Hello,

We sell and rent field-mapping kit to cane and grain growers and to small survey firms. We need a fixed-wing survey drone that photographs crops from straight above, delivered with its own launcher. We expect to sell 100 sets a year.

It has to carry our standard full-frame camera: 0.6 kg, body 127 x 94 x 48 mm, lens 62 mm across and 36 mm long, 1/4-20 socket in its base, fed with 8 V. One charge should give 90 minutes at about 70 km/h. Please keep the take-off mass under 9 kg and the span under 2.4 m. It must talk to our 900 MHz ground station.

There is no landing strip. Crews work from small clearings with cane 4 m tall all round and stubble underfoot, in dust and in air up to 40 °C. The aircraft has to leave and come back there without damage. If the supply to its controls fails, it must come down by itself and not fly on.

The launcher must work without mains, engine or gas bottles. One person sets it ready, with no more than 100 N at any handle or cord. It should weigh less than 22 kg, and nothing we load into the pickup may be longer than 1.7 m.

We can pay about 9,000 euros for a set without the camera. We know yours is a light sheet, tube and woodwork shop. You have no room for laminating, and 100 sets a year will not pay for steel moulds.

Regards

The designer's answer:

**What the clearing demands**

The camera, batteries for 90 minutes and a recovery system lead to an aircraft budgeted at 7.5 kg. Adding up the pieces gives nearer 8 kg, so I size the loads at 8. With 0.75 m² of wing and a lift coefficient of 0.87 it stalls at 14 m/s. No one can throw 8 kg that fast, and there is no strip to roll on. The worst loads therefore come from launch and landing, not from flight.

**A wing without a tail**

A tail on a boom would allow a slightly lower stalling speed, but it adds length, joints and something to break in stubble. I choose a swept flying wing with a pusher propeller. The camera, batteries and parachute sit in a centre body 406 mm wide, and two panels plug on. Span over the winglet caps is 2.17 m.

The panels slide on a 20 x 16 mm carbon tube and a 6 mm carbon rod, and one screw locks each. In a 4 g gust a panel lifts about 103 N, centred 0.34 m out, which is 35 N m. At the lock-screw holes the tube keeps about 330 mm³ of section modulus, so it sees 106 MPa before the stress rise at the hole. Landing at 45 g can bend it harder, which needs its own sum with the weighed panels.

**Reaching 16 m/s in 2.9 m**

Gas and engines are ruled out, which leaves chiefly falling weights or stretched rubber. Rubber is far lighter. The aircraft and its 2.3 kg trolley at 16.3 m/s hold ½ × 10.3 × 16.3² = 1,370 J. At 70% efficiency the cords must give 1,950 J, a mean of 660 N over the 2.97 m for which they stay taut. Four strands of 14 mm cord, stretched from 3.8 to 6.77 m round two head pulleys, start at about 1,100 N. That is 11 g before the cords' own mass is counted. A force that fell in a straight line would average only 550 N, so the launch relies on rubber's fuller curve.

The rail is 50.8 mm square aluminium tube in three 1,280 mm lengths. Two longer lengths would be 1.92 m each and would not meet the loading limit. The trolley runs 2.9 m before its brake ropes tighten. Dropping one 1,280 mm length would leave 1.6 m of that and need 1.8 times the force. The tube stands on its corner, so eight ball bearings on its four faces guide the trolley without extra track.

A bought hand winch with 4:1 gears draws the cords. At 1,200 N, with the rope in its second layer at 27.5 mm radius, the 145 mm crank needs 1,200 × 27.5 / 4 / 145 = 57 N, or 67 N at 85% efficiency.

The release hook is an arc about its pivot, so the pull neither opens nor shuts it. The cord only fights friction: 1,200 × 0.2 × (31 + 4) / 140 = 60 N with the elastics wound right in. Dry steel can double that friction, so the hook must be kept greased. A safety pin locks the lever and goes in only when the lever is shut.

**Stopping the trolley**

After release the trolley still holds ½ × 2.3 × 16.3² = 306 J, too much for the two rubber buffers. Two nylon ropes from a lug under the rail stretch 290 mm first. At a peak of 2,300 N they take ½ × 2,300 × 0.29 = 333 J. Wound to 1,200 N the trolley brings about 334 J, so the ropes must be sized again from their measured stretch. Guys to two stakes take recoil and braking; a pull test in soft ground has to show that a 500 mm stake holds the 2,500 N that braking puts into the sloping head guy.

**Down among the cane**

At a glide of 12:1, clearing 4 m cane uses 48 m before touchdown, so a belly landing is out. A 2.4 m parachute leaves through a lid in the deck. A servo arm holds the lid shut. Once the arm turns, the pilot chute's spring and the airstream throw the lid back off its pins.

At 4.3 m/s the aircraft brings 75 J to the ground, or 82 J in 40 °C air. Two foam pads under the longerons stand 27 mm below the belly and crush 21 mm. The mean force is 75 / 0.021 = 3.6 kN, about 45 times the weight. That is hard on every mounting, but taller pads would need a taller cradle. Both must grow before release all the same, as the crushed pads leave the belly only 6 mm above ground that is covered in stubble. The pads flank the lens, so the camera's view limits their height. Height alone will not do either: when the wind drags the aircraft sideways, taller foam only 38 mm wide tears off its seat sooner. The pads' height, width and foam have to be worked out together for the stubble that the crews meet, and the cradle to suit. The canopy gives 4.3 m/s only with a drag coefficient of 1.5 on 4.5 m², so a drop test comes first.

**Skins without a laminating room**

Glass laminate would be lighter, but this shop cannot make it. Injection moulding needs the steel tools that the volume will not pay for. Vacuum-formed ABS needs only simple tools, so the price aim and the shop settle it: 1.3 mm walls on the body, 0.8 mm on the panels, with 4° of draft where the halves meet.

Thin ABS is too soft to carry the loads alone. Laser-cut plywood ribs, bulkheads and longerons of 3 mm slot together and carry them, with 3 mm carbon rods along each spar. Elevons, trailing strips and hinge spars are sawn cedar. Lids, skids, the nose and odd-shaped mounts are printed in nylon powder, which needs no tools. The launcher is sawn tube and laser-cut aluminium plate, mostly welded. The cheeks and cord keepers are bent, the axle, pulleys and spacers turned, and the latch block milled.

**Propeller and elevons**

Cruise drag at 12:1 is 6.5 N, or 125 W at 19 m/s. The direct-drive motor peaks at 1.1 N m and 8,500 rpm, which is 980 W. Climbing at 12° and 16.3 m/s takes (16.3 + 6.5) × 16.3 = 370 W, so a propeller efficiency of 38% is enough. At 1,100 W it draws 50 A through an 80 A controller, whose heat sink stands in the airstream on the nose. The blades fold aft, which keeps them clear of the rail at launch and lets them give way at landing.

At 30 m/s each elevon needs 551 Pa × 0.023 m² × 0.046 m × a hinge coefficient of 0.6 = 0.35 N m. The servo's rated 0.6 N m on a 9.5 mm radius gives 63 N in the rod, and with a 16 mm lever that is 1.0 N m at centre. At full down, 29°, the linkage gives 1.2 N m, and at full up, 25°, it gives more.

**Camera, packs and leads**

The camera stands on four rubber mounts and looks down through a glass window that shields the lens. Two 22.2 V, 11 Ah packs give 488 Wh and lie against a plywood stop that takes their 280 N at launch.

Motor leads run down the right side and signal leads mostly down the left. The camera's 8 V plug is the autopilot's only 4-way JST XH and the latch servo's its only 3-way Micro-Fit, so neither can be swapped with a 5 V or 6 V lead. If the 8 V rail fails, capacitors keep the autopilot and latch alive for 10 s and the parachute is released. The autopilot also measures both 6 V rails, which pass through it, and releases the parachute if either stays under 4.5 V for 0.2 s in flight. At 19 m/s that takes 4 m. The 900 MHz aerials sit in the winglets, away from the motor leads.

**Building and servicing**

The rear rail with its welded stand comes first, then the winch, latch and trolley, then the middle rail and the front rail with its head. In the aircraft, the plywood frame is bonded complete and the two shells close round it. Each panel is built into its lower skin and closed from above.

Batteries come out through a hatch with one screw. The autopilot and camera come out through the parachute bay. The landing pads are stuck on as wear parts.

Left open, the 14 mm cooling hole in the tail would let dust into the body. A plug of fine filter foam, 16 mm across before it is squeezed in, fills it and pulls out from behind for washing. Seals at the lid's notches and latch could hold the lid back, so dust may pass the lid but is stopped at the parachute tub. Foam tape 2 mm thick fills the 1 mm gap round the tub's rim, and soft foam is packed round the hitch at the rear lug. Silicone closes the deck round the other three lugs, the tail round the motor's spacers and leads, and the 0.3 mm gap round the latch servo, whose tower is open to the body below. Adhesive film covers the two round holes in each body rib, which dust could reach through the seams at the wing roots. Silicone grease fills the 0.15 mm gap under the battery hatch's rim, and is renewed when it has picked up dust.

**Check against the brief**

- Camera: met for fit and supply. It has its own cradle, a 1/4-20 screw and an 8 V supply. Its lens ends 3 mm above the window, so the mounts' travel at landing is still to be worked out.
- 90 minutes at 70 km/h: to be tested. With 80% of 488 Wh and about 230 W drawn (125 W at 60% efficiency, plus 20 W for camera and electronics), I expect 1.7 h.
- Mass under 9 kg: met on the estimate of 7.5 to 8 kg; to be weighed.
- Span under 2.4 m: met, 2.17 m.
- 900 MHz link: the modem matches the band, but the buyer has yet to name the ground station's protocol; range to be tested.
- Leaving the clearing: to be tested. 16.3 m/s is 1.16 times the stall, but at 40 °C the stall rises to 14.6 m/s and the margin falls to 1.12. A 12° climb from the rail clears 4 m cane only after 14 m, so the buyer must say how short the clearings are. The cord's force curve is a typical one, so each lot needs a launch with a dummy. Winding to 1,200 N waits for a proof load on the welds and for the resized brake ropes.
- Landing undamaged: not met with the present pads. To be tested on stubble once they are taller, with the canopy's drag and stubble that outreaches the pads as the main doubts. Each 10 m under the canopy drifts 2.3 m per m/s of wind, so the release height and point that reach the clearing are to be worked out.
- Coming down after a supply failure: to be tested, and unsure for a lead that breaks beyond the autopilot. The loss of one elevon's 6 V supply is too unsure to recognise from the flight itself, so the autopilot measures both 6 V rails as well as the 8 V rail. A stalled servo draws 2.5 A of its rail's 3 A, so it does not pull the rail down and release the parachute needlessly. A broken lead in a wing still shows only in the flight, so a sense line from each elevon servo must be added through the wing plug's free pins.
- Dust and 40 °C: both to be tested. A 16 mm filter plug fills the 14 mm cooling hole, 2 mm tape fills the 1 mm gap round the parachute tub, and the gaps at lugs, spacers, leads, latch servo, wing roots and battery hatch are closed. That leaves the filtered hole as the only opening, so hardly any air passes through the body, and its heat has to leave through the skins. The temperature inside has to be measured at 40 °C with filter and seals fitted.
- No mains, engine or gas: met.
- One person, 100 N at handle or cord: met by calculation at the crank, 67 N, and, with the hook greased, at the release cord, 60 N. The winch's pawl cord and the whole set-up by one person are to be tested.
- Launcher under 22 kg: not yet shown. An estimate of 16 to 17 kg plus 1.3 kg of stakes and about 2 kg of elastic cords and ropes makes up to 20.3 kg, too near the limit to pass unweighed. The crossbars of both stands are light and need a proof load.
- Loading length under 1.7 m: met. The longest piece is 1.54 m, the middle rail with both splices left in.
- 9,000 euros: not costed; priced parts and shop hours must settle it. Formed skins, laser-cut frames, tool-free printing and bought drive parts serve it.
- 100 sets a year, no laminating and no steel moulds: met.

The model does not yet have the taller pads and cradle, nor the elevon servos' sense lines.

design.py (build123d, millimetres) builds the pieces and their assembly, and ends with product, the parts list, where each made piece names the folder of its shop programs. Its other words: bodies: what moves as one, the first standing still; joins: how the copies of a body hold; joints: a tree, each at 0 in the pose drawn; stops: copies that meet at the end of a range; loops: pins that close a linkage; couples: gears, screws, belts and cables; cables: drawn only; order: each copy with the way it comes from, and how far; show: about six seconds of the product at work; digs: goes into the ground; yearly: how many are made in a year; spec: the ratings, loads, sizes and flows of such a product; drives: what moves each axis; tools: tool points with their payload; unit: two parts of one bought reducer or screw. Part 1 of 5:

FILE: design.py
import functools
import math
from bisect import bisect

from build123d import *


# ================================================================ sizes
# ---- Launcher. Its frame: x to the right, y up the rail from its rear end, z square to both.
ELEVATION, RAIL_HEIGHT = 12, 300
RAIL, RAIL_WALL, RAIL_LENGTH = 50.8, 3, 1280  # square tube standing on its corner, in three lengths
RAIL_CORNER = RAIL / math.sqrt(2)
HEAD_Y = 3 * RAIL_LENGTH
# The lengths are sawn in a row from one bar, and the screws draw the splice into the same corner of both, so that the faces run on without a step.
SPLICE, SPLICE_WALL, SPLICE_LENGTH, SPLICE_SCREW = 44.45, 6.35, 260, 75  # 1 3/4 x 1/4 inch tube
TUBE, TUBE_WALL, TUBE_RADIUS = 25.4, 2, 1
SOCKET, SOCKET_WALL, SOCKET_LENGTH = 31.75, 3, 440
PLATE = 8
VENT = 3  # lets the air out of welded hollows
STAND_Y, STAND_ANGLE, STAND_DROP, STAND_BAR_Z = 19, 45, 8.5, -181
BRACE_X, BRACE_ANGLE = 24, 60
BIPOD_Y, BIPOD_ANGLE, BIPOD_BAR_Z = 3805, 43, -125
LEG_START, LEG_BOLT, LEG_END = 290, 385, 1270  # along the socket
FOOT, FOOT_WALL, FOOT_START, FOOT_BOLTS = 20, 1.5, 800, (825, 865)  # the thinner tube in each front leg
BED_TOP, BED_Y, BED_WIDTH, GUSSET_Y = -36, (70, 378), 80, (110, 270)
# Two guys from the winch bed to a stake ahead take the recoil; one from the head to a stake behind takes the trolley's braking
GUY_X, GUY_Y, GUY_EAR, GUY_HOLE, GUY_D, HEAD_EYE_Z = 52, 364, 28, 10, 6, -53
STAKE, STAKE_WALL, STAKE_LENGTH, STAKE_EYE, STAKE_OUT, STAKE_LEAN, STAKE_Y = 30, 3, 500, 20, 40, 20, (1500, 1800)
BRAKE_Y, BRAKE_LUG, BRAKE_EYE, BRAKE_ROPE_D = 1750, (70, 26, 12), (76, 6), 6  # the lug: length, depth, hole
WINCH_SCREWS = [(x, y) for y in (165, 332) for x in (-24, 24)]
DRUM_Y, DRUM_Z, WINCH_MODULE, PINION_TEETH, WHEEL_TEETH = 272, -100, 2, 12, 48
WINCH_CENTRES = WINCH_MODULE * (PINION_TEETH + WHEEL_TEETH) / 2
CRANK_Y, CRANK_Z = DRUM_Y - WINCH_CENTRES * math.cos(math.radians(15)), DRUM_Z - WINCH_CENTRES * math.sin(math.radians(15))
WINCH_HALF, CRANK_ARM, CRANK_ANGLE, GRIP_X, GRIP_LENGTH = 47, 145, 30, -121, 118
BUFFER_X, BUFFER_Z, BUFFER_D, BUFFER_LENGTH = 34, 27, 30, 80
AXLE_D, AXLE_SEAT, AXLE_SCREW_X = 20, 16.97, 47  # the seat is a sliding fit, as the load stands still on the inner rings
AXLE_Y = HEAD_Y + PLATE + AXLE_D / 2
PULLEY_X, PULLEY_D, PULLEY_ROOT, PULLEY_WIDTH, PULLEY_GROOVE = 104, 64, 48, 40, 26
PULLEY_BEARING, ROLLER_BEARING = (17, 35, 10), (8, 22, 7)  # 6003 and 608: bore, outside, width
AXLE_SHOULDER, AXLE_END = PULLEY_X - PULLEY_WIDTH / 2, PULLEY_X + PULLEY_WIDTH / 2 + 0.2
PULLEY_WASHER = (6.6, 22, 2)  # bore, outside, thickness
KEEPER, KEEPER_WIDTH, KEEPER_REACH = 2, 36, 40  # the strap round each pulley's front that keeps slack cords on
KEEPER_X = (AXLE_SHOULDER - PULLEY_WASHER[2], AXLE_END + PULLEY_WASHER[2])  # its inner faces
KEEPER_HOLES = (AXLE_D + 0.3, 6.6)
# The rope leaves the drum's underside, so that ring and rope pass 18 under the brake lug.
ELASTIC_D, ROPE_D, SHACKLE_Y, SHACKLE_Z, SHACKLE_RADIUS, SHACKLE_WIRE = 10, 5, 440, -113, 26, 8
ROPE_EYE_Y, ROPE_EYE = SHACKLE_Y - SHACKLE_RADIUS, (SHACKLE_WIRE + ROPE_D) / 2
TROLLEY_Y, BAR, BAR_LENGTH = 300, 20, 244  # the trolley lies under the aircraft
TROLLEY_FRONT = TROLLEY_Y + PLATE + BAR_LENGTH
TRAVEL = HEAD_Y - BUFFER_LENGTH - TROLLEY_FRONT - PLATE
ROLLER_PLAY, ROLLER_SLOT, BAR_SCREWS = 0.15, (7.5, 5.7), (-6, 6)  # each roller bar is pushed up to the rail over a shim, and two screws an end hold it so
ROLLER_SPACER = (8.2, 12, 4)  # bore, outside, length
BAR_X = RAIL_CORNER + (ROLLER_BEARING[1] / 2 + ROLLER_PLAY) * math.sqrt(2)
UPPER_ROLLERS, LOWER_ROLLERS = (34, BAR_LENGTH - 34), (58, BAR_LENGTH - 58)
EYE_Z, CHEEK_SCREW_X, FRAME_TOP, FRAME_ROOM = 32, 131, 71, 3  # the frames keep this far from the rail and the landing pads
CHEEK, CHEEK_INNER, CHEEK_OVERHANG, CHEEK_HOLE = 3, 122, 14, 4.5
BLOCK_TOP, BLOCK_HALF, BLOCK_Y, BLOCK_FLANGE, BLOCK_SCREWS = 46, 15, (-12, 36), 4, (9, 27)
BLOCK_FILLET, BLOCK_RELIEF = 7, (5.5, 31)  # radius and height of the room for the rail's corner
PIVOT_Y, HOOK_RADIUS, LEVER_ARM, LEVER_ANGLE, LEVER_SWING, LEVER = -5, 28, 140, 22, 50, 4
LEVER_Z, LEVER_BORE, PIVOT_SHOULDER, PIVOT_THREAD = BLOCK_TOP + 1.2, 8.15, 6, 11
STOP_RADIUS, STOP_ANGLE, STOP_D, STOP_DEPTH = 13, 75, 6, 8
SAFETY_RADIUS, SAFETY_ANGLE = 20, 57  # between the lever's two slots, so that the pin goes in only when the lever is shut
PRESS = 0.03  # of the hardened pins in aluminium
TAIL_BAR, TAIL_BAR_WIDTH, TAIL_BAR_Z, TAIL_PIN, TAIL_PIN_LENGTH, TAIL_SCREWS = 16, 12, 62, 6, 28, (-4, 4)
TAIL_SLOT, TAIL_SLOT_DEPTH, OVERTRAVEL = 9, 6.5, 1  # its end stops the trolley just behind the hook, so that the lever shuts freely
TAIL_MOUTH, TAIL_LEAD = 16, 8  # the slot's flare, which leads the pin in: width and length
TAIL_PIN_Y = PIVOT_Y + HOOK_RADIUS
TAIL_BAR_Y = TAIL_PIN_Y - 9

# ---- Aircraft. Its frame: x to the right, y forward from the trailing edge at the seam, z up from the chord plane.
SEAT_Y, SEAT_Z = 126, 150  # where that frame lies on the launcher
SEAM_X, KINK_X, TIP_X, SEAM_GAP = 203, 505, 1000, 0.3
NOSE_Y = 566
BODY_SHEET, BODY_WALL, WING_WALL = 1.5, 1.3, 0.8
BOND, RIM = 0.12, 0.09  # glue line under a skin; half the glue line between two skins
# The halves are closed in their forming tools, over strips that locate both rims and take the glue
NOSE_STRIP, NOSE_STRIP_SHEET, NOSE_STRIP_WALL, NOSE_STRIP_ENDS = 9, 1, 0.7, (10, 912)  # in a panel's leading edge: depth, sheet, formed wall, ends along that edge
BODY_STRIP, BODY_STRIP_DEPTH, STRIP_BOND = 16, 8, 0.2  # in the body's leading edge: height, and depth along y; the glue line on stiff strips
TRAILING_STRIP, HINGE_SPAR = (2, 14, 296), (2.4, 8.4, 502)  # cedar, clear of the skins' inner corners: rear and front face ahead of the edge, and length
DRAFT = math.tan(math.radians(4))
RUN, SKIRT = 60, 4  # the straight run that ends each section; how far a room reaches past the chord plane
TOP, UNDER = 1, -1
# A row: leading edge y, trailing edge y, then for the top and for the underside: three Kulfan weights
# from the nose aft, the height where the straight run begins, and the height at the tail.
ROW_STEP = 29
BODY_ROWS = [
    (750, -19, (142, 116, 126, 56, 24), (150, 122, 104, 66, 60)),
    (738, -18, (140, 115, 126, 54, 21), (148, 120, 102, 65, 59)),
    (702, -16, (130, 112, 124, 45, 7), (138, 112, 94, 56, 45)),
    (638, -12, (116, 104, 112, 36, 3), (118, 94, 76, 41, 27)),
    (576, -8, (100, 90, 82, 27, 2), (94, 70, 56, 26, 12)),
    (522, -4, (86, 75, 54, 18, 1.6), (72, 48, 40, 14, 4)),
    (474, -1, (77, 65, 38, 10.5, 1.6), (61, 40, 31, 7.5, 1.6)),
    (453, 3, (73, 61, 33, 6.5, 1.6), (59, 39, 29, 5, 1.6)),
]
WING_ROWS = {
    SEAM_X: BODY_ROWS[-1],
    KINK_X: (283, -46, (52, 44, 24, 6.5, 1.6), (40, 26, 20, 5, 1.6)),
    TIP_X: (-4, -191, (27, 21, 14, 6.5, 1.6), (20, 13, 10, 5, 1.6)),
}
HINGE_SWEEP = math.degrees(math.atan2(WING_ROWS[KINK_X][1] - WING_ROWS[TIP_X][1], TIP_X - KINK_X))
LEAD_SWEEP = math.degrees(math.atan2(WING_ROWS[SEAM_X][0] - WING_ROWS[TIP_X][0], TIP_X - SEAM_X))
TRAIL_SWEEP = math.degrees(math.atan2(WING_ROWS[SEAM_X][1] - WING_ROWS[KINK_X][1], KINK_X - SEAM_X))
ELEVON_CHORD, ELEVON_X, ELEVON_GAP, ELEVON_BEVEL = 48, (508.5, 997.5), 1, 30
ELEVON_UP, ELEVON_DOWN = 25, 29  # what the servo's swing gives
STRIP, STRIP_WIDTH, STRIP_LENGTH = 0.5, 20, 490
BLEND_X, BLEND_RADIUS, FIN_LEAN, FIN_HEIGHT, FIN_RUN, FIN_WALL = 1013, 40, 84, 108, 76, 1.1
FIN_ROWS = [(-4, -207), (-11, -208), (-18, -208), (-24, -208), (-28, -208), (-31, -208), (-33, -207), (-35, -206), (-37, -205), (-39, -204), (-41, -203)]
CAP, CAP_Y = (46, 76, 8), -72
AERIAL_Y, AERIAL_Z, AERIAL = -150, 6.4, (56, 8, 0.8)

# Frames, all
PLY, FIREWALL_PLY, SLOT_PLAY = 3, 4, 0.15
FIREWALL_Y, FIREWALL_HALF, LONGERON_X = -6, 86, 76
REAR_BULKHEAD_Y, FRONT_BULKHEAD_Y = 128, 400
FLOOR_Z, TUB_Z = -44, 26
EQUIPMENT_TABS, BATTERY_TABS, FLOOR_TAB = (165, 285), (360, 430, 490), 20
FLOOR_END = 545
END_TAB = 12
MAIN_JOINER = dict(y=240, z=4, d=20, bore=16, sleeve=22, reach=200)
REAR_JOINER = dict(y=115, z=1.3, d=6, bore=0, sleeve=8, reach=100)  # leaves 4.4 of rib above and below its sleeve
RIB_X = (SEAM_X + SEAM_GAP, SEAM_X + REAR_JOINER["reach"], SEAM_X + MAIN_JOINER["reach"], 560, 720, 860)
SPAR_ROOT, SPAR_SWEEP, SPAR_LENGTH, SPAR_TAB = (208, 384), 28, 868, (3.5, 17)
SPAR_CAP, SPAR_CAP_Z = 3, {TOP: (21.9, 7.5), UNDER: (-15.3, -3.8)}  # carbon rods on the spar's front face: their heights at root and tip
LOCK_X, LOCK_BLOCK = SEAM_X + SEAM_GAP + PLY + 8, (16, 32, -13, 22)
INSERT_HOLES = {3: 4, 4: 5.6, 6: 8}  # for heat-set inserts, by their threads
WING_PLUG, WING_PLUG_SIZE, COAX_WAY, COAX_PLUG = (180, 2), (22, 9), (150, 2), 9
RIB_WAYS = {1: (165, 2), 2: (150, 2), 3: (100, 2), 4: (30, 1), 5: (-35, 1)}  # cable holes
LOOM_X, LOOM_Z, LOOM_HOLE = 90, -20, 16

# Drive
MOTOR_Z, MOTOR_D, MOTOR_LENGTH, MOTOR_SCREWS = -24, 42, 48, 25  # four M3 on a 25 cross
MOUNT_Y, MOUNT, MOUNT_RADIUS, SPACER_D = -24, 3, 25, 10
MOTOR_SPACER = (3.2, SPACER_D, FIREWALL_Y - MOUNT_Y - MOUNT)
MOUNT_HOLES = [(sx * MOUNT_RADIUS / math.sqrt(2), sz * MOUNT_RADIUS / math.sqrt(2)) for sx in (-1, 1) for sz in (-1, 1)]
AIR_HOLE_X, AIR_HOLE, GROMMET = 31, 14, (18, 22, 1.5)  # the grommet: its seat, its lips and their thickness
AIR_FILTER = 18  # length of the foam plug in the left hole, through firewall and tail wall
DRIVER_LENGTH, SHAFT = 8, 6
YOKE, BLADE_X, BLADE_ROOT, BLADE_EYE = (60, 12, 14), 24, 8, 5.5  # blade root 8 wide on a 3 pivot
BLADE_BOLT = (20, 13)  # its length, and the plain shank that the blade turns on
YOKE_SLOT, YOKE_FLOOR, YOKE_CORNER, YOKE_PIVOT = BLADE_ROOT + 0.2, BLADE_X - BLADE_EYE - 0.05, 4, 3.1
YOKE_Y = MOUNT_Y - MOTOR_LENGTH - DRIVER_LENGTH - YOKE[1] / 2
BLADE_ROWS = [(13, 7.6, 7.6, 0, 0), (28, 16, 5, 28, 3), (50, 25, 4, 26, 6), (75, 28, 3.4, 20, 6), (100, 26, 2.8, 16, 4), (125, 22, 2.2, 13, 1), (148, 16, 1.7, 11, -4), (166, 7, 1.2, 10, -9)]  # station, chord, thickness, pitch angle, bow

# Servos: standard case 40 x 20, holes 48 x 10
SERVO_CASE, SERVO_DEPTH, SERVO_SHIFT, SERVO_FLANGE = (40, 20), 27, 10, (54, 2.5)
SERVO_HOLES = [(SERVO_SHIFT + sx * 24, sy * 5) for sx in (-1, 1) for sy in (-1, 1)]
SERVO_AT, SERVO_MOUNT, SERVO_SWING = (638, 90, 21), (58, 24), 50
SERVO_COLLAR = (6, 1.5)  # width and thickness of the mount's collar, which is bonded under the top skin
DISC_D, DISC_Z, DISC_RADIUS = 24, (8.5, 11.5), 9.5
BALL, BALL_HEIGHT, LINK_LENGTH, ROD_GRIP = 5.5, 5.5, 18, 8
HORN_BALL, HORN_BLADE = (-8, 21), 5  # behind the hinge, and height

# Deck
LID_GAP, LID_WALL = 0.15, 1.3
LID_HALF, LID_Y, BAY_HALF, BAY_Y, BAY_RADIUS = 105, (129, 400), 98, (135, 394), 9
LID_AXIS_Y, LID_AXIS_Z, LID_SWING = 116, 62, 60  # it hooks on its pins with open forks, and flies off them once it has swung this far
LID_FORK, LID_EYE = 2.3, (45, 362)  # the eye under it is tied to the pilot chute
LID_LUG, BRACKET_X, BRACKET_PAD = (97, 103.7), 104, (114, 121, 15)
LID_RIB, LID_RIBS = (2, 8), {235: 188, 314: 188, 382: 156}  # cross ribs under it: thickness and depth; place and length
LID_RIB_Z = 72  # their ends run out above the parachute's bag
LATCH_Y, LATCH_ARM, LATCH_SEAT, LATCH_HUB, SPLINE = 338, (11, 8, 3), 100, 17, (6, 12)  # the arm: reach, width, thickness
LATCH_SERVO_Z = LATCH_SEAT + 0.3 - LATCH_HUB
KEYHOLE = (LATCH_ARM[0] + 2, LATCH_ARM[1] + 3)  # longer than the arm, as the lid swings back while it lifts
TUB_WALL = 1.2
TUB_TAPE = (0.95, 3)  # the foam tape round the tub's rim: thickness when squeezed, and depth
TUB_SCREWS = [(sx * (LONGERON_X + PLY + 5), y) for y in (150, 380) for sx in (-1, 1)]
HATCH_Y, HATCH_HALF, WELL_HALF, WELL_Y, TONGUE_X = (406, 560), (95, 88), 74.5, (411, 555), 59
HATCH_SCREW, HATCH_SEAT, HATCH_INSERT_Z = (LONGERON_X + PLY + 5, 524), 55, 44
FRONT_TONGUE, TONGUE_SLOT = (-HATCH_SCREW[0], HATCH_SCREW[1]), (7, 14)  # across from the screw, a tongue holds the hatch down in a slot of the deck
TONGUES = {(-TONGUE_X, WELL_Y[0]): 10, (TONGUE_X, WELL_Y[0]): 10, FRONT_TONGUE: 4}  # place and width
BRIDLE_Y, BRIDLE_D = 324, 3
BRIDLE_LUG, BRIDLE_EYE, BRIDLE_DROP, BRIDLE_PITCH = (14, 4), 6, 18, 40  # width and thickness; the two screws lie under the eye
BRIDLE_SINK, LUG_HOLE = 8, (4.2, 9)  # countersinks: of the eye, and for ISO 10642 M4
SIDE_EYE, FRONT_EYE, FRONT_LEAN, REAR_EYE = (326, 34.5), (-123, 54), 28, (0, 76)  # (y, z) on the body ribs; (x, z) on the bulkheads
REAR_DROP, HITCH_NOTCH = 12, (22, 40)  # the rear lug's short neck and a notch in the bulkhead behind its eye leave room for the hitch under the lid
TRAY_SCREWS, TRAY_Z, GNSS_Y = [*((sx * 67, y) for y in (46, 106) for sx in (-1, 1)), (-73, 98)], 22, 76
PANEL_AT, PANEL = (129, 62), (32, 54)
PANEL_SCREWS = [(x, y) for y in (28, 110) for x in (116, 142)]
USB_Y, USB_SOCKET, USB_FLANGE = (42.5, 81.5), (5.5, 10, 12), (8, 14, 1)  # for the camera's pictures and the autopilot's log
SINK_AT, SINK_TILT, SINK_BASE = (620, 46), 11, (72, 76, 4)
FINS, FIN_PITCH, FIN, FIN_TALL = 9, 6.6, 1.6, 13
SINK_SCREWS, ESC_SCREWS = [(sx * 32, sy * 31) for sx in (-1, 1) for sy in (-1, 1)], [(sx * 3.5 * FIN_PITCH, 0) for sx in (-1, 1)]
NOSE_WALL, NOSE_SCREWS = 1.2, [(sx * 62, sz * 30) for sx in (-1, 1) for sz in (-1, 1)]
PITOT_X, PITOT_Z, PITOT_Y, PITOT_D = -46, 38, (606, 766), 4
STATIC_HOLES, STATIC_NIPPLE = 32, (6, 0, 1)  # behind its tip; where the second hose goes on
SKID_X, SKID_Z, SKID_Y, SKID_SLOPE, SKID_WALL = 150, -64, (12, 370), 33, 1.3
PEG_Y, PEG_Z, PEG_D, PEG_LENGTH = 270, -44, 10, 10
SKID_MOUTH = (132, 143)  # lets the powder out between the glue flanges
SKID_RIBS = {60: 2, 110: 2, 164: 14, 212: 2, PEG_Y: 24, 320: 2}  # place and thickness: thick at the peg and where the cheek ends
PEG_STUD, PEG_RELIEF, PEG_SLOT = (6, 12), (4.6, 2), (1.5, 2)
# Landing pads of EPP, 25 g/l, one under each longeron. They stand 27 below the belly and take the 75 J of a landing in 21
PAD, PAD_AT, PAD_Z, PAD_RAMP, SEAT_CELLS = (38, 288, 31), (LONGERON_X + PLY / 2, 265), -72.5, 30, (2, 12)

# Equipment. It lies so that the aircraft balances at y = 260, 9% of the mean chord ahead of the neutral point
# The packs lie one behind the other. Each is lowered by its tab through the front of the well, ahead of all plugs and leads, and slid aft.
PACK, PACK_Y, PACK_TAB, STRAP_Z, STRAP = (144, 72, 56), 328, (20, 22, 1), (-31, 5), (20, 1.2)
PACK_TOP = FLOOR_Z + PLY + PACK[2]
PACK_STOP_Y, PACK_STOP_TAB = PACK_Y - FIREWALL_PLY, 14
CAMERA, CAMERA_Y, LENS = (127, 94, 48), 132, (62, 36)
LENS_Y = CAMERA_Y + 40
DAMPER, CRADLE = 10, 3
DECK_Z = FLOOR_Z + PLY + DAMPER
CRADLE_SCREWS = [(sx * 69, y) for y in (142, 214) for sx in (-1, 1)]
WINDOW_Z, WINDOW_D, WINDOW_HOLE = -69, 62, 56
BOARD = 1.6
AUTOPILOT, AUTOPILOT_AT = (84, 70), (-24, 285)
AUTOPILOT_HOLES = [(sx * 37, sy * 30) for sx in (-1, 1) for sy in (-1, 1)]
AUTOPILOT_PLUGS = dict(power=(-35, 6), left=(-37, -15), throttle=(-26, 30), airspeed=(-12, 30), camera=(3, 30), latch=(18, 30), right=(37, 14), modem=(37, -8), gnss=(-8, -30), arm=(12, -30), usb=(24, -30))
POWER_BOARD, POWER_Y, POWER_Z, STANDOFF = (140, 46), FRONT_BULKHEAD_Y + PLY, 49, 6
POWER_HOLES = [(sx * 65, sy * 17) for sx in (-1, 1) for sy in (-1, 1)]
POWER_PLUGS = dict(motor=(-62, 0), pack_1=(-14, 10), pack_2=(-14, -10), avionics=(47, -16))
XT60_PITCH = 7.2
MODEM, MODEM_AT = (30, 57, 13), (52, 285)

BASE = (Align.CENTER, Align.CENTER, Align.MIN)
HANG = (Align.CENTER, Align.CENTER, Align.MAX)


def sin(degrees):
    return math.sin(math.radians(degrees))


def cos(degrees):
    return math.cos(math.radians(degrees))


def tan(degrees):
    return math.tan(math.radians(degrees))


def block(x0, x1, y0, y1, z0, z1):
    return Solid.make_box(abs(x1 - x0), abs(y1 - y0), abs(z1 - z0), Plane((min(x0, x1), min(y0, y1), min(z0, z1))))


def rod(start, end, d):
    way = Vector(end) - Vector(start)
    return Solid.make_cylinder(d / 2, way.length, Plane(start, z_dir=way))


def mirrored(part):
    with BuildPart() as other_hand:
        add(part)
        mirror(about=Plane.YZ, mode=Mode.REPLACE)
    return other_hand.part


# ================================================================ the skin
def flat_row(row, side):
    return (row[0], row[1], *row[2 if side == TOP else 3])


def body_row(x, side):
    """The body's row at x, on a cubic B-spline across the span."""
    rows = [flat_row(r, side) for r in BODY_ROWS]
    for _ in range(3):
        rows.append(tuple(2 * b - a for a, b in zip(*rows[-2:])))
    k, t = divmod(abs(x) / ROW_STEP, 1)
    weights = ((1 - t) ** 3, 3 * t**3 - 6 * t * t + 4, -3 * t**3 + 3 * t * t + 3 * t + 1, t**3)
    return [sum(w * rows[abs(int(k) + j - 1)][i] for j, w in enumerate(weights)) / 6 for i in range(7)]


def row_point(row, s, run=RUN):
    """(y, height) on a row: s runs from 0 at the leading edge to 1 where the straight run begins, and to 2 at the tail."""
    lead, trail, a0, a1, a2, shoulder, tail = row
    if s > 1:
        return trail + run * (2 - s), tail + (shoulder - tail) * (2 - s)
    chord, u = lead - trail - run, s * s
    a3 = shoulder + (shoulder / 2 + chord * (shoulder - tail) / run) / 4
    z = s * sum(math.comb(4, i) * a * u**i * (1 - u) ** (4 - i) for i, a in enumerate((a0, a1, a2, a3, shoulder)))
    return lead - chord * u - DRAFT * z * (1 - u) ** 4, z


def skin_point(x, s, side, wing):
    """(y, height) of the outer skin. The panels are ruled between their rows."""
    if not wing:
        return row_point(body_row(x, side), s)
    x0, x1 = (SEAM_X, KINK_X) if x <= KINK_X else (KINK_X, TIP_X)
    inner, outer = (row_point(flat_row(WING_ROWS[k], side), s) for k in (x0, x1))
    return tuple(p + (q - p) * (x - x0) / (x1 - x0) for p, q in zip(inner, outer))


def inset_point(x, s, side, wing, inset):
    """The same point, moved within its section to lie inset under the skin."""
    here = Vector(x, *skin_point(x, s, side, wing))
    along = Vector(x, *skin_point(x, s + 1e-4, side, wing)) - here
    across = Vector(x + 0.01, *skin_point(x + 0.01, s, side, wing)) - here
    normal = along.normalized().cross(across.normalized()).normalized()
    reach = inset / (normal.Y**2 + normal.Z**2)
    return here.Y - normal.Y * reach, here.Z - normal.Z * reach


def half_section(x, side, wing, inset):
    """The outline of one half at x: nose curve, straight run, rounded corner and drafted tail wall."""
    def at(*points):
        return [Vector(x, p.X, side * p.Y) for p in points]

    count = 16
    curve = [Vector(inset_point(x, (k / count) ** 1.25, side, wing, inset)) for k in range(count + 1)]
    trail, tail = skin_point(x, 2, side, wing)
    floor = -SKIRT if inset else 0
    shoulder, end = curve[-1], Vector(inset_point(x, 2, side, wing, inset))
    corner = end + (shoulder - end) * ((trail + inset + DRAFT * tail - end.X) / (shoulder.X - end.X))
    foot = Vector(trail + inset + DRAFT * floor, floor)
    radius = 14 * tail / (tail + 26 + 5 * inset)
    start, stop = (corner + (p - corner).normalized() * radius for p in (shoulder, foot))
    rim = [stop, foot, *([Vector(curve[0].X + DRAFT * SKIRT, floor)] if inset else []), curve[0]]
    return Wire([
        Edge.make_spline(at(*curve), parameters=list(range(count + 1))),
        Edge.make_line(*at(shoulder, start)),
        Edge.make_bezier(*at(start, corner, stop)),
        *(Edge.make_line(*at(a, b)) for a, b in zip(rim, rim[1:])),
    ])


@functools.cache
def skin_curve(x, side, inset):
    return sorted(inset_point(x, s, side, x > SEAM_X, inset) for s in [k / 120 for k in range(121)] + [2])


def skin_z(x, y, side=TOP, inset=0.0):
    """The z of the skin, or of a surface inset under it, over (x, y)."""
    curve = skin_curve(abs(x), side, inset)
    k = min(max(bisect(curve, (y,)), 1), len(curve) - 1)
    (y0, z0), (y1, z1) = curve[k - 1], curve[k]
    return side * max(z0 + (z1 - z0) * (y - y0) / (y1 - y0), 0)


def skin_plane(x, y, side=TOP):
    """The plane that touches the skin over (x, y), its z pointing out."""
    across = Vector(2, 0, skin_z(x + 1, y, side) - skin_z(x - 1, y, side))
    along = Vector(0, 2, skin_z(x, y + 1, side) - skin_z(x, y - 1, side))
    return Plane((x, y, skin_z(x, y, side)), x_dir=along, z_dir=across.cross(along) * side)


@functools.cache
def body_form(side, inset=0.0):
    """One half of the centre body as a solid. With inset, the room under its skin, which runs past the seams."""
    count = 15 if inset else 14
    return Solid.make_loft([half_section(k * ROW_STEP / 2, side, False, inset) for k in range(-count, count + 1)])


def nose_form(inset=0.0):
    """Both halves of the body's front as one solid. With inset, the room under its skin."""
    def section(x, count=16):
        top, under = ([Vector(x, y, side * z) for y, z in (inset_point(x, (k / count) ** 1.25, side, False, inset) for k in range(count + 1))] for side in (TOP, UNDER))
        nose = (top[0] + under[0]) / 2
        return Wire([*(Edge.make_spline([nose, *half[1:]], parameters=list(range(count + 1))) for half in (top, under)), Edge.make_line(top[-1], under[-1])])

    return Solid.make_loft([section(k * ROW_STEP / 2) for k in range(-11, 12)])


# The nose strip's frame: x along the right panel's leading edge, z forward from the strip's rim.
LEAD_PLANE = Plane((SEAM_X, WING_ROWS[SEAM_X][0], 0), x_dir=(cos(LEAD_SWEEP), -sin(LEAD_SWEEP), 0), z_dir=(sin(LEAD_SWEEP), cos(LEAD_SWEEP), 0)).offset(-NOSE_STRIP)


def lead_section(x, wing, inset):
    """The first 25 of the room under the skins at x, as one curve round the nose."""
    chord = skin_point(x, 0, TOP, wing)[0] - skin_point(x, 1, TOP, wing)[0]
    top, under = ([Vector(x, y, side * z) for y, z in (inset_point(x, k / math.sqrt(chord), side, wing, inset) for k in range(1, 6))] for side in (TOP, UNDER))
    points = [*top[::-1], Vector(x, inset_point(x, 0, TOP, wing, inset)[0], (top[0].Z + under[0].Z) / 4), *under]
    return Wire([Edge.make_spline(points, parameters=list(range(len(points)))), Edge.make_line(points[-1], points[0])])


def lead_form(inset):
    """That room along the right panel, in the nose strip's frame."""
    return Solid.make_loft([LEAD_PLANE.to_local_coords(lead_section(x, True, inset)) for x in (SEAM_X - 12, KINK_X, TIP_X + 12)], ruled=True)


def shoulder_form(inset):
    """That room along the right side of the body."""
    return Solid.make_loft([lead_section(k * ROW_STEP / 2, False, inset) for k in range(7, 16)])


def hinge_y(x):
    return WING_ROWS[KINK_X][1] + ELEVON_CHORD - (x - KINK_X) * tan(HINGE_SWEEP)


@functools.cache
def wing_form(side, inset=0.0):
    """One half of the right panel as a solid, notched for the elevon. With inset, the room under its skin."""
    def notch(z):
        grow = inset + DRAFT * z
        x0, x1, ahead = KINK_X + 1 - grow, TIP_X + 40, grow / cos(HINGE_SWEEP)
        corners = [(x0, hinge_y(x0) + ahead), (x1, hinge_y(x1) + ahead), (x1, -260), (x0, -260)]
        face = Face(Wire.make_polygon([(x, y, side * z) for x, y in corners]))
        return face.fillet_2d(2.5 + grow, [face.vertices().sort_by(Axis.Y)[-1]]).outer_wire()

    past = 12 if inset else 0
    panel = Solid.make_loft([half_section(x, side, True, inset) for x in (SEAM_X + SEAM_GAP - past, KINK_X, TIP_X + past)], ruled=True)
    return panel - Solid.make_loft([notch(-10), notch(20)], ruled=True)


def room_z(places, side):
    """How far a square-cut frame edge may reach toward the skin over these places."""
    return side * min(side * skin_z(x, y, side, (WING_WALL if abs(x) > SEAM_X else BODY_WALL) + BOND) for x, y in places)


def frame_face(stations, places):
    """A frame's outline between the two skins; places(u) gives the (x, y) of its two faces at station u."""
    top, under = ([Vector(u, room_z(places(u), side)) for u in stations] for side in (TOP, UNDER))
    return Face(Wire([Edge.make_spline(top), Edge.make_line(top[-1], under[-1]), Edge.make_spline(under[::-1]), Edge.make_line(under[0], top[0])]))


def steps(start, end, count, crowd=1.0):
    """Stations from start to end; with crowd over 1 they lie closer toward the end."""
    return [end - (end - start) * (1 - k / count) ** crowd for k in range(count + 1)]


def rib_face(x):
    """The outline of a rib from x to x + PLY, as (y, z)."""
    wing = x > SEAM_X
    lead = min(skin_point(k, 0, TOP, wing)[0] for k in (x, x + PLY))
    aft = hinge_y(x) + HINGE_SPAR[1] + 0.6 if x > KINK_X else skin_point(x, 2, TOP, wing)[0] + 24
    return frame_face(steps(aft, lead - (NOSE_STRIP + 5 if x > RIB_X[0] else 4), 36, 1.8), lambda y: [(x, y), (x + PLY, y)])


def bulkhead_face(y, half, thickness=PLY):
    """The outline of a bulkhead from y to y + thickness, as (x, z)."""
    return frame_face(steps(-half, half, 48), lambda x: [(x, y), (x, y + thickness)])


# ================================================================ shells
def body_shell(side):
    with BuildPart() as shell:
        add(body_form(side))
        add(body_form(side, BODY_WALL), mode=Mode.SUBTRACT)
        add(block(-300, 300, -50, NOSE_Y - SEAM_GAP, side * RIM, side * 150), mode=Mode.INTERSECT)
    return shell.part


def window(x, y, width, length, radius, angle=0):
    """A rounded opening, seen along z."""
    face = Face.make_rect(width, length)
    return Pos(x, y) * Rot(0, 0, angle) * face.fillet_2d(radius, face.vertices())


def round_window(x, y, d):
    return Pos(x, y) * Face(Wire.make_circle(d / 2))


def deck_openings():
    return [
        (window(0, sum(BAY_Y) / 2, 2 * BAY_HALF, BAY_Y[1] - BAY_Y[0], BAY_RADIUS) + window(REAR_EYE[0], BAY_Y[0], BRIDLE_LUG[0] + 6, 10, 2.5)).face(),
        window(0, sum(WELL_Y) / 2, 2 * WELL_HALF, WELL_Y[1] - WELL_Y[0], 3),
        window(*PANEL_AT, PANEL[0] + 0.6, PANEL[1] + 0.6, 2.5),
        round_window(*HATCH_SCREW, 6),
        window(FRONT_TONGUE[0] + 1, FRONT_TONGUE[1] + TONGUE_SLOT[1] / 2, *TONGUE_SLOT, 2.5),  # the tongue leans inward
        *(window(sx * (SEAM_X - PLY - 2.7), SIDE_EYE[0], 6, BRIDLE_LUG[0] + 3, 2.5) for sx in (-1, 1)),  # for the bridle lugs
        window(FRONT_EYE[0] + 2, FRONT_BULKHEAD_Y + PLY + 2.7, BRIDLE_LUG[0] + 10, 6, 2.5),
    ]


def deck_holes():
    """(plane, diameter) of the screw holes, each square to the skin."""
    brackets = [(sx * BRACKET_PAD[0], BRACKET_PAD[1]) for sx in (-1, 1)]
    return [(skin_plane(x, y), 2.4) for x, y in TRAY_SCREWS + PANEL_SCREWS] + [(skin_plane(x, y), 3.4) for x, y in brackets]


def belly_openings():
    return [round_window(0, LENS_Y, WINDOW_HOLE)]


def tail_holes():
    """(x, z, diameter) of the holes in the tail wall."""
    return [(x, MOTOR_Z + z, SPACER_D + 0.6) for x, z in MOUNT_HOLES] + [(-AIR_HOLE_X, MOTOR_Z, AIR_HOLE), (AIR_HOLE_X, MOTOR_Z, GROMMET[0])]


def tail_y(x, z):
    """Where the tail wall stands at (x, z)."""
    return body_row(x, UNDER)[1] + DRAFT * abs(z)


def make_body_top():
    with BuildPart() as shell:
        add(body_shell(TOP))
        extrude(deck_openings(), 150, dir=(0, 0, 1), mode=Mode.SUBTRACT)
        add([rod(p.origin + p.z_dir * 2, p.origin - p.z_dir * 3, d) for p, d in deck_holes()], mode=Mode.SUBTRACT)
    return shell.part


def make_body_under():
    with BuildPart() as shell:
        add(body_shell(UNDER))
        extrude(belly_openings(), 150, dir=(0, 0, -1), mode=Mode.SUBTRACT)
        add([rod((x, -30, z), (x, FIREWALL_Y, z), d) for x, z, d in tail_holes()], mode=Mode.SUBTRACT)
    return shell.part


SERVO_PLANE = Plane(SERVO_AT, x_dir=(sin(HINGE_SWEEP), cos(HINGE_SWEEP), 0), z_dir=(0, 0, 1))
SERVO_MIDDLE = SERVO_PLANE.from_local_coords((SERVO_SHIFT, 0, 0))


def wing_openings(side):
    if side == UNDER:
        return [round_window(LOCK_X, MAIN_JOINER["y"], 9)]  # for the lock screw
    return [window(SERVO_MIDDLE.X, SERVO_MIDDLE.Y, SERVO_MOUNT[1] + 0.6, SERVO_MOUNT[0] + 0.6, 2.5, -HINGE_SWEEP)]


@functools.cache
def wing_skin(side):
    with BuildPart() as skin:
        add(wing_form(side))
        add(wing_form(side, WING_WALL), mode=Mode.SUBTRACT)
        add(block(0, 1100, -300, 500, side * RIM, side * 50), mode=Mode.INTERSECT)
        extrude(wing_openings(side), 50, dir=(0, 0, side), mode=Mode.SUBTRACT)
    return skin.part


def make_right_top_skin():
    return wing_skin(TOP)


def make_right_under_skin():
    return wing_skin(UNDER)


def make_left_top_skin():
    return mirrored(wing_skin(TOP))


def make_left_under_skin():
    return mirrored(wing_skin(UNDER))


@functools.cache
def make_right_nose_strip():
    with BuildPart() as strip:
        add(lead_form(WING_WALL + BOND))
        add(lead_form(WING_WALL + BOND + NOSE_STRIP_WALL), mode=Mode.SUBTRACT)
        add(block(*NOSE_STRIP_ENDS, -30, 30, 0, 30), mode=Mode.INTERSECT)
    return strip.part


def make_left_nose_strip():
    return mirrored(make_right_nose_strip())


@functools.cache
def make_right_body_strip():
    room = shoulder_form(BODY_WALL + STRIP_BOND)
    with BuildPart() as strip:
        add(room)
        add(Pos(0, -BODY_STRIP_DEPTH) * room, mode=Mode.SUBTRACT)
        add(block(100, SEAM_X - PLY - 1, FRONT_BULKHEAD_Y + 20, NOSE_Y - PLY - 1, -BODY_STRIP / 2, BODY_STRIP / 2), mode=Mode.INTERSECT)
    return strip.part


def make_left_body_strip():
    return mirrored(make_right_body_strip())


# The middles of the right panel's trailing edge and of its wall at the elevon: x outward along the edge, y forward.
TRAILING_PLANE = Plane(((SEAM_X + KINK_X) / 2 + 1, (WING_ROWS[SEAM_X][1] + WING_ROWS[KINK_X][1]) / 2 - tan(TRAIL_SWEEP), 0), x_dir=(cos(TRAIL_SWEEP), -sin(TRAIL_SWEEP), 0), z_dir=(0, 0, 1))
NOTCH_PLANE = Plane(((KINK_X + TIP_X) / 2, hinge_y((KINK_X + TIP_X) / 2), 0), x_dir=(cos(HINGE_SWEEP), -sin(HINGE_SWEEP), 0), z_dir=(0, 0, 1))


def edge_section(plane, rear, front):
    """What fills the room between the skins, this far ahead of an edge, as (y, z)."""
    return [(y, room_z([tuple(plane.from_local_coords((0, y)))[:2]], side)) for y, side in ((front, TOP), (rear, TOP), (rear, UNDER), (front, UNDER))]


def edge_strip(plane, rear, front, length):
    with BuildPart() as strip:
        with BuildSketch(Plane.YZ):
            Polygon(*edge_section(plane, rear, front), align=None)
        extrude(amount=length / 2, both=True)
    return strip.part


def make_trailing_strip():
    return edge_strip(TRAILING_PLANE, *TRAILING_STRIP)


def make_hinge_spar():
    return edge_strip(NOTCH_PLANE, *HINGE_SPAR)


SINK_PLANE = Plane((0, *SINK_AT), x_dir=(1, 0, 0), z_dir=(0, sin(SINK_TILT), cos(SINK_TILT)))
NOSE_PLANE = Plane((0, NOSE_Y, 0), x_dir=(1, 0, 0), z_dir=(0, -1, 0))


def nose_passage():
    """The cable opening through the nose bulkhead and the cone's rear wall, as (x, z)."""
    return (window(0, 0, 100, 92, 10) + window(0, -6, 196, 30, 8)).face()


def make_nose_cone():
    length, width = SINK_BASE[1] + 0.6, SINK_BASE[0] + 0.6
    under_seat = SINK_PLANE * block(-width / 2 - 1.5, width / 2 + 1.5, -length / 2 - 1.5, length / 2 + 1.5, -2, 40)
    with BuildPart() as cone:
        add(nose_form() & block(-150, 150, NOSE_Y, 800, -100, 100))
        add((nose_form(NOSE_WALL) & block(-150, 150, NOSE_Y + 2, 800, -100, 100)) - under_seat, mode=Mode.SUBTRACT)
        # seat of the heat sink, open for the motor controller
        add(SINK_PLANE * block(-width / 2, width / 2, -length / 2, length / 2, 0, 40), mode=Mode.SUBTRACT)
        with BuildSketch(SINK_PLANE):
            with Locations(*SINK_SCREWS):
                Circle(4.2)
        extrude(amount=-7)
        with BuildSketch(SINK_PLANE):
            RectangleRounded(55, 70, 2)
            with Locations(*SINK_SCREWS):
                Circle(2)
        extrude(amount=-8, mode=Mode.SUBTRACT)
        # pitot boss
        add(rod((PITOT_X, PITOT_Y[0] + 14, PITOT_Z), (PITOT_X, PITOT_Y[0] + 56, PITOT_Z), 11))
        add(Solid.make_cone(5.5, 3, 22, Plane((PITOT_X, PITOT_Y[0] + 56, PITOT_Z), z_dir=(0, 1, 0))))
        add(rod((PITOT_X, PITOT_Y[0], PITOT_Z), (PITOT_X, PITOT_Y[1], PITOT_Z), PITOT_D + 0.2), mode=Mode.SUBTRACT)
        # rear wall
        with BuildSketch(NOSE_PLANE):
            with Locations(*NOSE_SCREWS):
                Circle(4.5)
        extrude(amount=-8)
        with BuildSketch(NOSE_PLANE):
            add(nose_passage())
        extrude(amount=-2.5, mode=Mode.SUBTRACT)
        with BuildSketch(NOSE_PLANE):
            with Locations(*NOSE_SCREWS):
                Circle(2)
        extrude(amount=-9, mode=Mode.SUBTRACT)
    return cone.part


def make_heat_sink():
    with BuildPart() as sink:
        Box(*SINK_BASE, align=BASE)
        with BuildSketch(Plane.XY.offset(SINK_BASE[2])):
            with GridLocations(FIN_PITCH, 1, FINS, 1):
                Rectangle(FIN, SINK_BASE[1])
        extrude(amount=FIN_TALL)
        with Locations(*SINK_SCREWS):
            Hole(3.4 / 2)
        with Locations(*ESC_SCREWS):
            Hole(3 / 2)
    return sink.part


def cover(outline):
    """The part of a thin cover over the deck that lies within the outline."""
    prism = Solid.extrude(Pos(0, 0, 20) * outline, (0, 0, 100))
    return (prism & body_form(TOP, -LID_GAP - LID_WALL)) - body_form(TOP, -LID_GAP)


def make_parachute_lid():
    with BuildSketch() as outline:
        add(window(0, sum(LID_Y) / 2, 2 * LID_HALF, LID_Y[1] - LID_Y[0], 3))
        with Locations((-LID_HALF, BRIDLE_Y), (LID_HALF, BRIDLE_Y)):  # the bridle comes out at three notches
            Rectangle(32, 6, mode=Mode.SUBTRACT)
        with Locations((-LID_HALF + 20, LID_Y[1])):
            Rectangle(9, 30, mode=Mode.SUBTRACT)
    with BuildPart() as fittings:
        for sx in (-1, 1):
            with BuildSketch(Plane.YZ.offset(sx * LID_LUG[0])):
                with Locations((LID_AXIS_Y, LID_AXIS_Z)):
                    Circle(3.6)
                Polygon((LID_AXIS_Y, LID_AXIS_Z - 3.6), (LID_Y[0] + 12, LID_AXIS_Z - 3.6), (LID_Y[0] + 12, LID_AXIS_Z + 4), (LID_Y[0], LID_AXIS_Z + 5), (LID_AXIS_Y, LID_AXIS_Z + 3.6), align=None)
                SlotCenterPoint((LID_AXIS_Y - 4, LID_AXIS_Z), (LID_AXIS_Y, LID_AXIS_Z), LID_FORK, mode=Mode.SUBTRACT)  # open aft; the latch's hub keeps it on the pin
            extrude(amount=sx * (LID_LUG[1] - LID_LUG[0]))
        with Locations((0, LATCH_Y, LATCH_SEAT)):
            Cylinder(KEYHOLE[0] + KEYHOLE[1] / 2 + 2, 10, align=HANG)
        add(body_form(TOP, -LID_GAP - 0.3), mode=Mode.SUBTRACT)
    with BuildPart() as ribs:  # they keep its edges down against the suction and the pilot chute's spring
        with BuildSketch(Plane.XY.offset(LID_RIB_Z)):
            for y, length in LID_RIBS.items():
                with Locations((0, y)):
                    Rectangle(length, LID_RIB[0])
        extrude(amount=40)
        add(body_form(TOP, -LID_GAP - 0.3), mode=Mode.INTERSECT)
        add(Pos(0, 0, -LID_RIB[1]) * body_form(TOP, -LID_GAP), mode=Mode.SUBTRACT)
    with BuildPart() as lid:
        add(cover(outline.sketch.face()))
        add(fittings.part)
        add(ribs.part)
        with Locations(skin_plane(*LID_EYE).offset(LID_GAP + 0.5)):
            Box(10, 4, 9, align=HANG)
            with Locations(Plane.XZ * Pos(0, -4.5)):
                Cylinder(4 / 2, 6, mode=Mode.SUBTRACT)
        with BuildSketch(Plane.XY.offset(LATCH_SEAT)):
            with Locations((0, LATCH_Y + KEYHOLE[0] / 2)):
                SlotCenterToCenter(*KEYHOLE, rotation=90)
        extrude(amount=-20, mode=Mode.SUBTRACT)
    return lid.part


BRACKET_PLANE = skin_plane(*BRACKET_PAD[:2])


def make_right_lid_bracket():
    with BuildPart() as bracket:
        with BuildSketch(BRACKET_PLANE.offset(2)):
            RectangleRounded(BRACKET_PAD[2] + 3, BRACKET_PAD[2] + 2, 1.5)
        extrude(amount=-4)
        with BuildSketch(Plane.YZ.offset(BRACKET_X)):
            with Locations((LID_AXIS_Y, LID_AXIS_Z)):
                Circle(3.6)
                Rectangle(7.2, 14, align=(Align.CENTER, Align.MAX))
        extrude(amount=6)
        add(body_form(TOP, -BOND / 2), mode=Mode.SUBTRACT)
        add(rod((BRACKET_X, LID_AXIS_Y, LID_AXIS_Z), (BRACKET_X + 7, LID_AXIS_Y, LID_AXIS_Z), 2.05), mode=Mode.SUBTRACT)
        with Locations(BRACKET_PLANE.offset(2)):
            Hole(3.4 / 2)
    return bracket.part


def make_left_lid_bracket():
    return mirrored(make_right_lid_bracket())


def make_battery_hatch():
    with BuildSketch() as outline:
        Polygon((-HATCH_HALF[0], HATCH_Y[0]), (HATCH_HALF[0], HATCH_Y[0]), (HATCH_HALF[1], HATCH_Y[1]), (-HATCH_HALF[1], HATCH_Y[1]), align=None)
        fillet(outline.vertices().group_by(Axis.Y)[-1], 14)
        fillet(outline.vertices().group_by(Axis.Y)[0], 3)
    with BuildPart() as boss:
        with Locations((*HATCH_SCREW, HATCH_SEAT)):
            Cylinder(3.8, 14, align=HANG)
        add(body_form(TOP, -LID_GAP - 0.3), mode=Mode.SUBTRACT)
    with BuildPart() as hatch:
        add(cover(outline.sketch.face()))
        add(boss.part)
        for at, width in TONGUES.items():  # tongues that hook under the deck
            with BuildSketch(Plane(skin_plane(*at).location * Plane.XZ.location)):
                Polygon((-4, -4.2), (6, -4.2), (6, 0.4), (1.5, 0.4), (1.5, -2.2), (-4, -2.2), align=None)
            extrude(amount=width / 2, both=True)
        with Locations((*HATCH_SCREW, HATCH_SEAT)):
            Hole(3.4 / 2)
    return hatch.part


def tub_face(inset):
    return window(0, sum(BAY_Y) / 2, 2 * (BAY_HALF - 1 - inset), BAY_Y[1] - BAY_Y[0] - 2 - 2 * inset, BAY_RADIUS - 1 - inset)


LATCH_PLANE = Plane((0, LATCH_Y, LATCH_SERVO_Z), x_dir=(0, 1, 0), z_dir=(0, 0, 1))

def make_parachute_tub():
    with BuildPart() as tub:
        extrude(Pos(0, 0, TUB_Z) * tub_face(0), 90, dir=(0, 0, 1))
        extrude(Pos(0, 0, TUB_Z + TUB_WALL) * tub_face(TUB_WALL), 90, dir=(0, 0, 1), mode=Mode.SUBTRACT)
        add(body_form(TOP, 0.5), mode=Mode.INTERSECT)
        add(block(-10, 10, BAY_Y[0], BAY_Y[0] + 4, REAR_EYE[1] - 10, 120), mode=Mode.SUBTRACT)  # opens the rear bridle lug's eye
        # tower of the latch servo, open below for its lead
        with BuildSketch(LATCH_PLANE):
            with Locations((SERVO_SHIFT, 0)):
                RectangleRounded(*SERVO_MOUNT, 2)
        extrude(amount=TUB_Z - LATCH_SERVO_Z)
        with Locations(LATCH_PLANE):
            with Locations((SERVO_SHIFT, 0, 0)):
                Box(SERVO_CASE[0] + 0.6, SERVO_CASE[1] + 0.6, 80, align=HANG, mode=Mode.SUBTRACT)
            with Locations((SERVO_SHIFT, 0, -11)):
                Box(SERVO_MOUNT[0] - 3.4, SERVO_CASE[1] + 0.6, 80, align=HANG, mode=Mode.SUBTRACT)
            with Locations(*SERVO_HOLES):
                Hole(2.2 / 2, 12)
        with Locations(*[(x, y, TUB_Z) for x, y in TUB_SCREWS]):
            Hole(3.4 / 2, 3)
    return tub.part


def make_tub_seal():
    """Foam tape that keeps dust in the tub out of the body. It is open at the rear bridle lug, where foam is packed round the hitch"""
    thickness, depth = TUB_TAPE
    with BuildPart() as seal:
        extrude(Pos(0, 0, TUB_Z) * tub_face(-thickness), 90, dir=(0, 0, 1))
        extrude(tub_face(0), 150, dir=(0, 0, 1), mode=Mode.SUBTRACT)
        add(body_form(TOP, 0.5), mode=Mode.INTERSECT)
        add(Pos(0, 0, -depth) * body_form(TOP, 0.5), mode=Mode.SUBTRACT)
        add(block(-10, 10, BAY_Y[0] - 1, BAY_Y[0] + 4, REAR_EYE[1] - 10, 120), mode=Mode.SUBTRACT)
    return seal.part


def make_screw_block():  # carries an M3 insert on a longeron
    with BuildPart() as part:
        Box(10, 18, 10, align=HANG)
        chamfer(part.edges().filter_by(Axis.X).group_by(Axis.Z)[0], 3)
        Hole(2)
    return part.part


def make_hatch_block():  # backs the deck under the hatch screw
    with BuildPart() as part:
        with Locations((*HATCH_SCREW, HATCH_INSERT_Z - 10)):
            Box(10, 18, 24, align=BASE)
        add(body_form(TOP, BODY_WALL + BOND), mode=Mode.INTERSECT)
        with Locations((*HATCH_SCREW, HATCH_SEAT)):
            CounterBoreHole(2, 5 / 2, HATCH_SEAT - HATCH_INSERT_Z)
    return part.part


def make_antenna_tray():
    with BuildPart() as tray:
        with BuildSketch(Plane.XY.offset(TRAY_Z)):
            with Locations((0, GNSS_Y)):
                RectangleRounded(124, 84, 6)
                with GridLocations(84, 1, 2, 1):
                    RectangleRounded(20, 40, 6, mode=Mode.SUBTRACT)
        extrude(amount=2)
        for x, y in TRAY_SCREWS:
            plane = skin_plane(x, y)
            knee = plane.origin - plane.z_dir * 10.5
            add(rod(plane.origin, knee, 6))
            add(Solid.make_sphere(3.6, Plane(knee)))
            add(rod(knee, (math.copysign(57, x), knee.Y, TRAY_Z + 0.8), 5))
            add(rod(plane.origin, plane.origin - plane.z_dir * 8, 1.7), mode=Mode.SUBTRACT)
        add(body_form(TOP, BODY_WALL + BOND / 2), mode=Mode.INTERSECT)
    return tray.part


ROCKER_PLANE = skin_plane(*PANEL_AT).offset(-3.6)
USB_PLANES = [skin_plane(PANEL_AT[0], y).offset(-USB_FLANGE[2]) for y in USB_Y]


def make_switch_panel():
    with BuildPart() as flange:  # under the deck
        extrude(window(PANEL_AT[0], (PANEL_SCREWS[0][1] + PANEL_SCREWS[-1][1]) / 2, PANEL[0] + 6, 94, 4), 60, dir=(0, 0, 1))
        add(body_form(TOP, BODY_WALL + BOND / 2), mode=Mode.INTERSECT)
    with BuildPart() as panel:
        extrude(window(*PANEL_AT, *PANEL, 2.2), 60, dir=(0, 0, 1))
        add(body_form(TOP, -0.3), mode=Mode.INTERSECT)
        add(flange.part)
        add(body_form(TOP, BODY_WALL + 5), mode=Mode.SUBTRACT)
        with Locations(ROCKER_PLANE):
            Box(24, 18, 10, align=BASE, mode=Mode.SUBTRACT)
            Box(19.3, 13, 20, mode=Mode.SUBTRACT)
        with Locations(*USB_PLANES):
            Box(USB_FLANGE[0] + 0.4, USB_FLANGE[1] + 0.4, 5, align=BASE, mode=Mode.SUBTRACT)
            Box(USB_SOCKET[0] + 0.3, USB_SOCKET[1] + 0.3, 20, mode=Mode.SUBTRACT)
        add([rod(p.origin, p.origin - p.z_dir * 8, 1.7) for p in (skin_plane(x, y) for x, y in PANEL_SCREWS)], mode=Mode.SUBTRACT)
    return panel.part


def skid_prism(inset):
    """The skid's wedge before the belly is taken out of it."""
    outer, sole = SKID_X - inset, SKID_Z + inset
    heel = SKID_X - 9 + inset * tan(SKID_SLOPE / 2)
    with BuildPart() as wedge:
        with BuildSketch(Plane.XZ.offset(-SKID_Y[0] - inset)) as section:
            Polygon((outer, -1), (heel - 62, -1), (heel - 62, sole + 62 * tan(SKID_SLOPE)), (heel, sole), (outer, sole), align=None)
            fillet(section.vertices().group_by(Axis.Y)[0].sort_by(Axis.X)[-1], 4 - inset)
        extrude(amount=SKID_Y[0] - SKID_Y[1])
        split(bisect_by=Plane((0, SKID_Y[1] - 75, SKID_Z), z_dir=(0, -sin(30), cos(30))).offset(inset))  # ramp
    return wedge.part


@functools.cache
def make_right_skid():
    with BuildPart() as hollow:
        add(skid_prism(SKID_WALL))
        add([block(0, SKID_X, y - thick / 2, y + thick / 2, SKID_Z, 0) for y, thick in SKID_RIBS.items()], mode=Mode.SUBTRACT)
        add(body_form(UNDER, -SKID_WALL) - block(*SKID_MOUTH, *SKID_Y, SKID_Z - 40, 1), mode=Mode.SUBTRACT)  # glue flanges
    with BuildPart() as skid:
        add(skid_prism(0))
        add(hollow.part, mode=Mode.SUBTRACT)
        add(body_form(UNDER, -BOND / 2), mode=Mode.SUBTRACT)
        add(rod((SKID_X, PEG_Y, PEG_Z), (SKID_X - PEG_STUD[1] - 3, PEG_Y, PEG_Z), INSERT_HOLES[PEG_STUD[0]]), mode=Mode.SUBTRACT)
    return skid.part


def make_left_skid():
    return mirrored(make_right_skid())


@functools.cache
def make_right_pad_seat():
    """A tray of cells, glued to the belly: it gives the pad a flat seat and leads its load to the longeron"""
    pitch = [(size - SKID_WALL) / count for size, count in zip(PAD, SEAT_CELLS)]
    with BuildPart() as seat:
        with Locations((*PAD_AT, PAD_Z)):
            Box(*PAD[:2], 30, align=BASE)
        with BuildSketch(Plane.XY.offset(PAD_Z + SKID_WALL)):
            with Locations(PAD_AT):
                with GridLocations(*pitch, *SEAT_CELLS):
                    Rectangle(pitch[0] - SKID_WALL, pitch[1] - SKID_WALL)
        extrude(amount=30, mode=Mode.SUBTRACT)
        add(body_form(UNDER, -BOND / 2), mode=Mode.SUBTRACT)
    return seat.part


def make_left_pad_seat():
    return mirrored(make_right_pad_seat())


def make_landing_pad():
    with BuildPart() as pad:
        with BuildSketch(Plane.YZ):
            Trapezoid(PAD[1], PAD[2], 90 - PAD_RAMP, rotation=180)
        extrude(amount=PAD[0] / 2, both=True)
    return pad.part


def bridle_screws(drop=BRIDLE_DROP):
    return [(sx * BRIDLE_PITCH / 2, -drop) for sx in (-1, 1)]


def make_bridle_lug(drop=BRIDLE_DROP):
    """Its eye is countersunk from both sides, and stands where a leg of the bridle can be hitched on, seen and renewed."""
    width, thickness = BRIDLE_LUG
    with BuildPart() as lug:
        with BuildSketch() as face:
            SlotCenterPoint((0, -drop / 2), (0, 0), width)
            SlotCenterPoint((0, -drop), bridle_screws(drop)[1], width)
            fillet([v for v in face.vertices() if abs(abs(v.X) - width / 2) < 0.01 and -drop < v.Y < -1], 2.5)
        extrude(amount=thickness)
        with Locations(Plane.XY.offset(thickness), -Plane.XY):
            CounterSinkHole(BRIDLE_EYE / 2, BRIDLE_SINK / 2, counter_sink_angle=90)
        with Locations(*[(x, y, thickness) for x, y in bridle_screws(drop)]):
            CounterSinkHole(LUG_HOLE[0] / 2, LUG_HOLE[1] / 2, counter_sink_angle=90)
    return lug.part


def make_rear_bridle_lug():
    return make_bridle_lug(REAR_DROP)


def lug_screws(eye, lean=0, drop=BRIDLE_DROP):
    """Where a lug's two screws pass its frame."""
    return [(eye[0] + x * cos(lean) - y * sin(lean), eye[1] + x * sin(lean) + y * cos(lean)) for x, y in bridle_screws(drop)]


def make_launch_peg():  # M6 stud, slotted head
    with BuildPart() as peg:
        Cylinder(PEG_D / 2, PEG_LENGTH, align=BASE)
        chamfer(peg.edges().sort_by(Axis.Z)[-1], 0.5)
        Cylinder(PEG_STUD[0] / 2, PEG_STUD[1], align=HANG)
        chamfer(peg.edges().sort_by(Axis.Z)[0], 0.5)
        Cylinder(PEG_D / 2, PEG_RELIEF[1], align=HANG, mode=Mode.SUBTRACT)
        Cylinder(PEG_RELIEF[0] / 2, PEG_RELIEF[1], align=HANG)
        with Locations((0, 0, PEG_LENGTH)):
            Box(PEG_D, *PEG_SLOT, align=HANG, mode=Mode.SUBTRACT)
    return peg.part


def make_window_ring():
    with BuildPart() as ring:
        with Locations((0, LENS_Y, WINDOW_Z + 3)):
            Cylinder(WINDOW_D / 2 + 6, 12, align=HANG)
            CounterBoreHole(WINDOW_HOLE / 2 - 2, WINDOW_D / 2 + 1, 3)
        add(body_form(UNDER, BODY_WALL + BOND), mode=Mode.INTERSECT)
    return ring.part
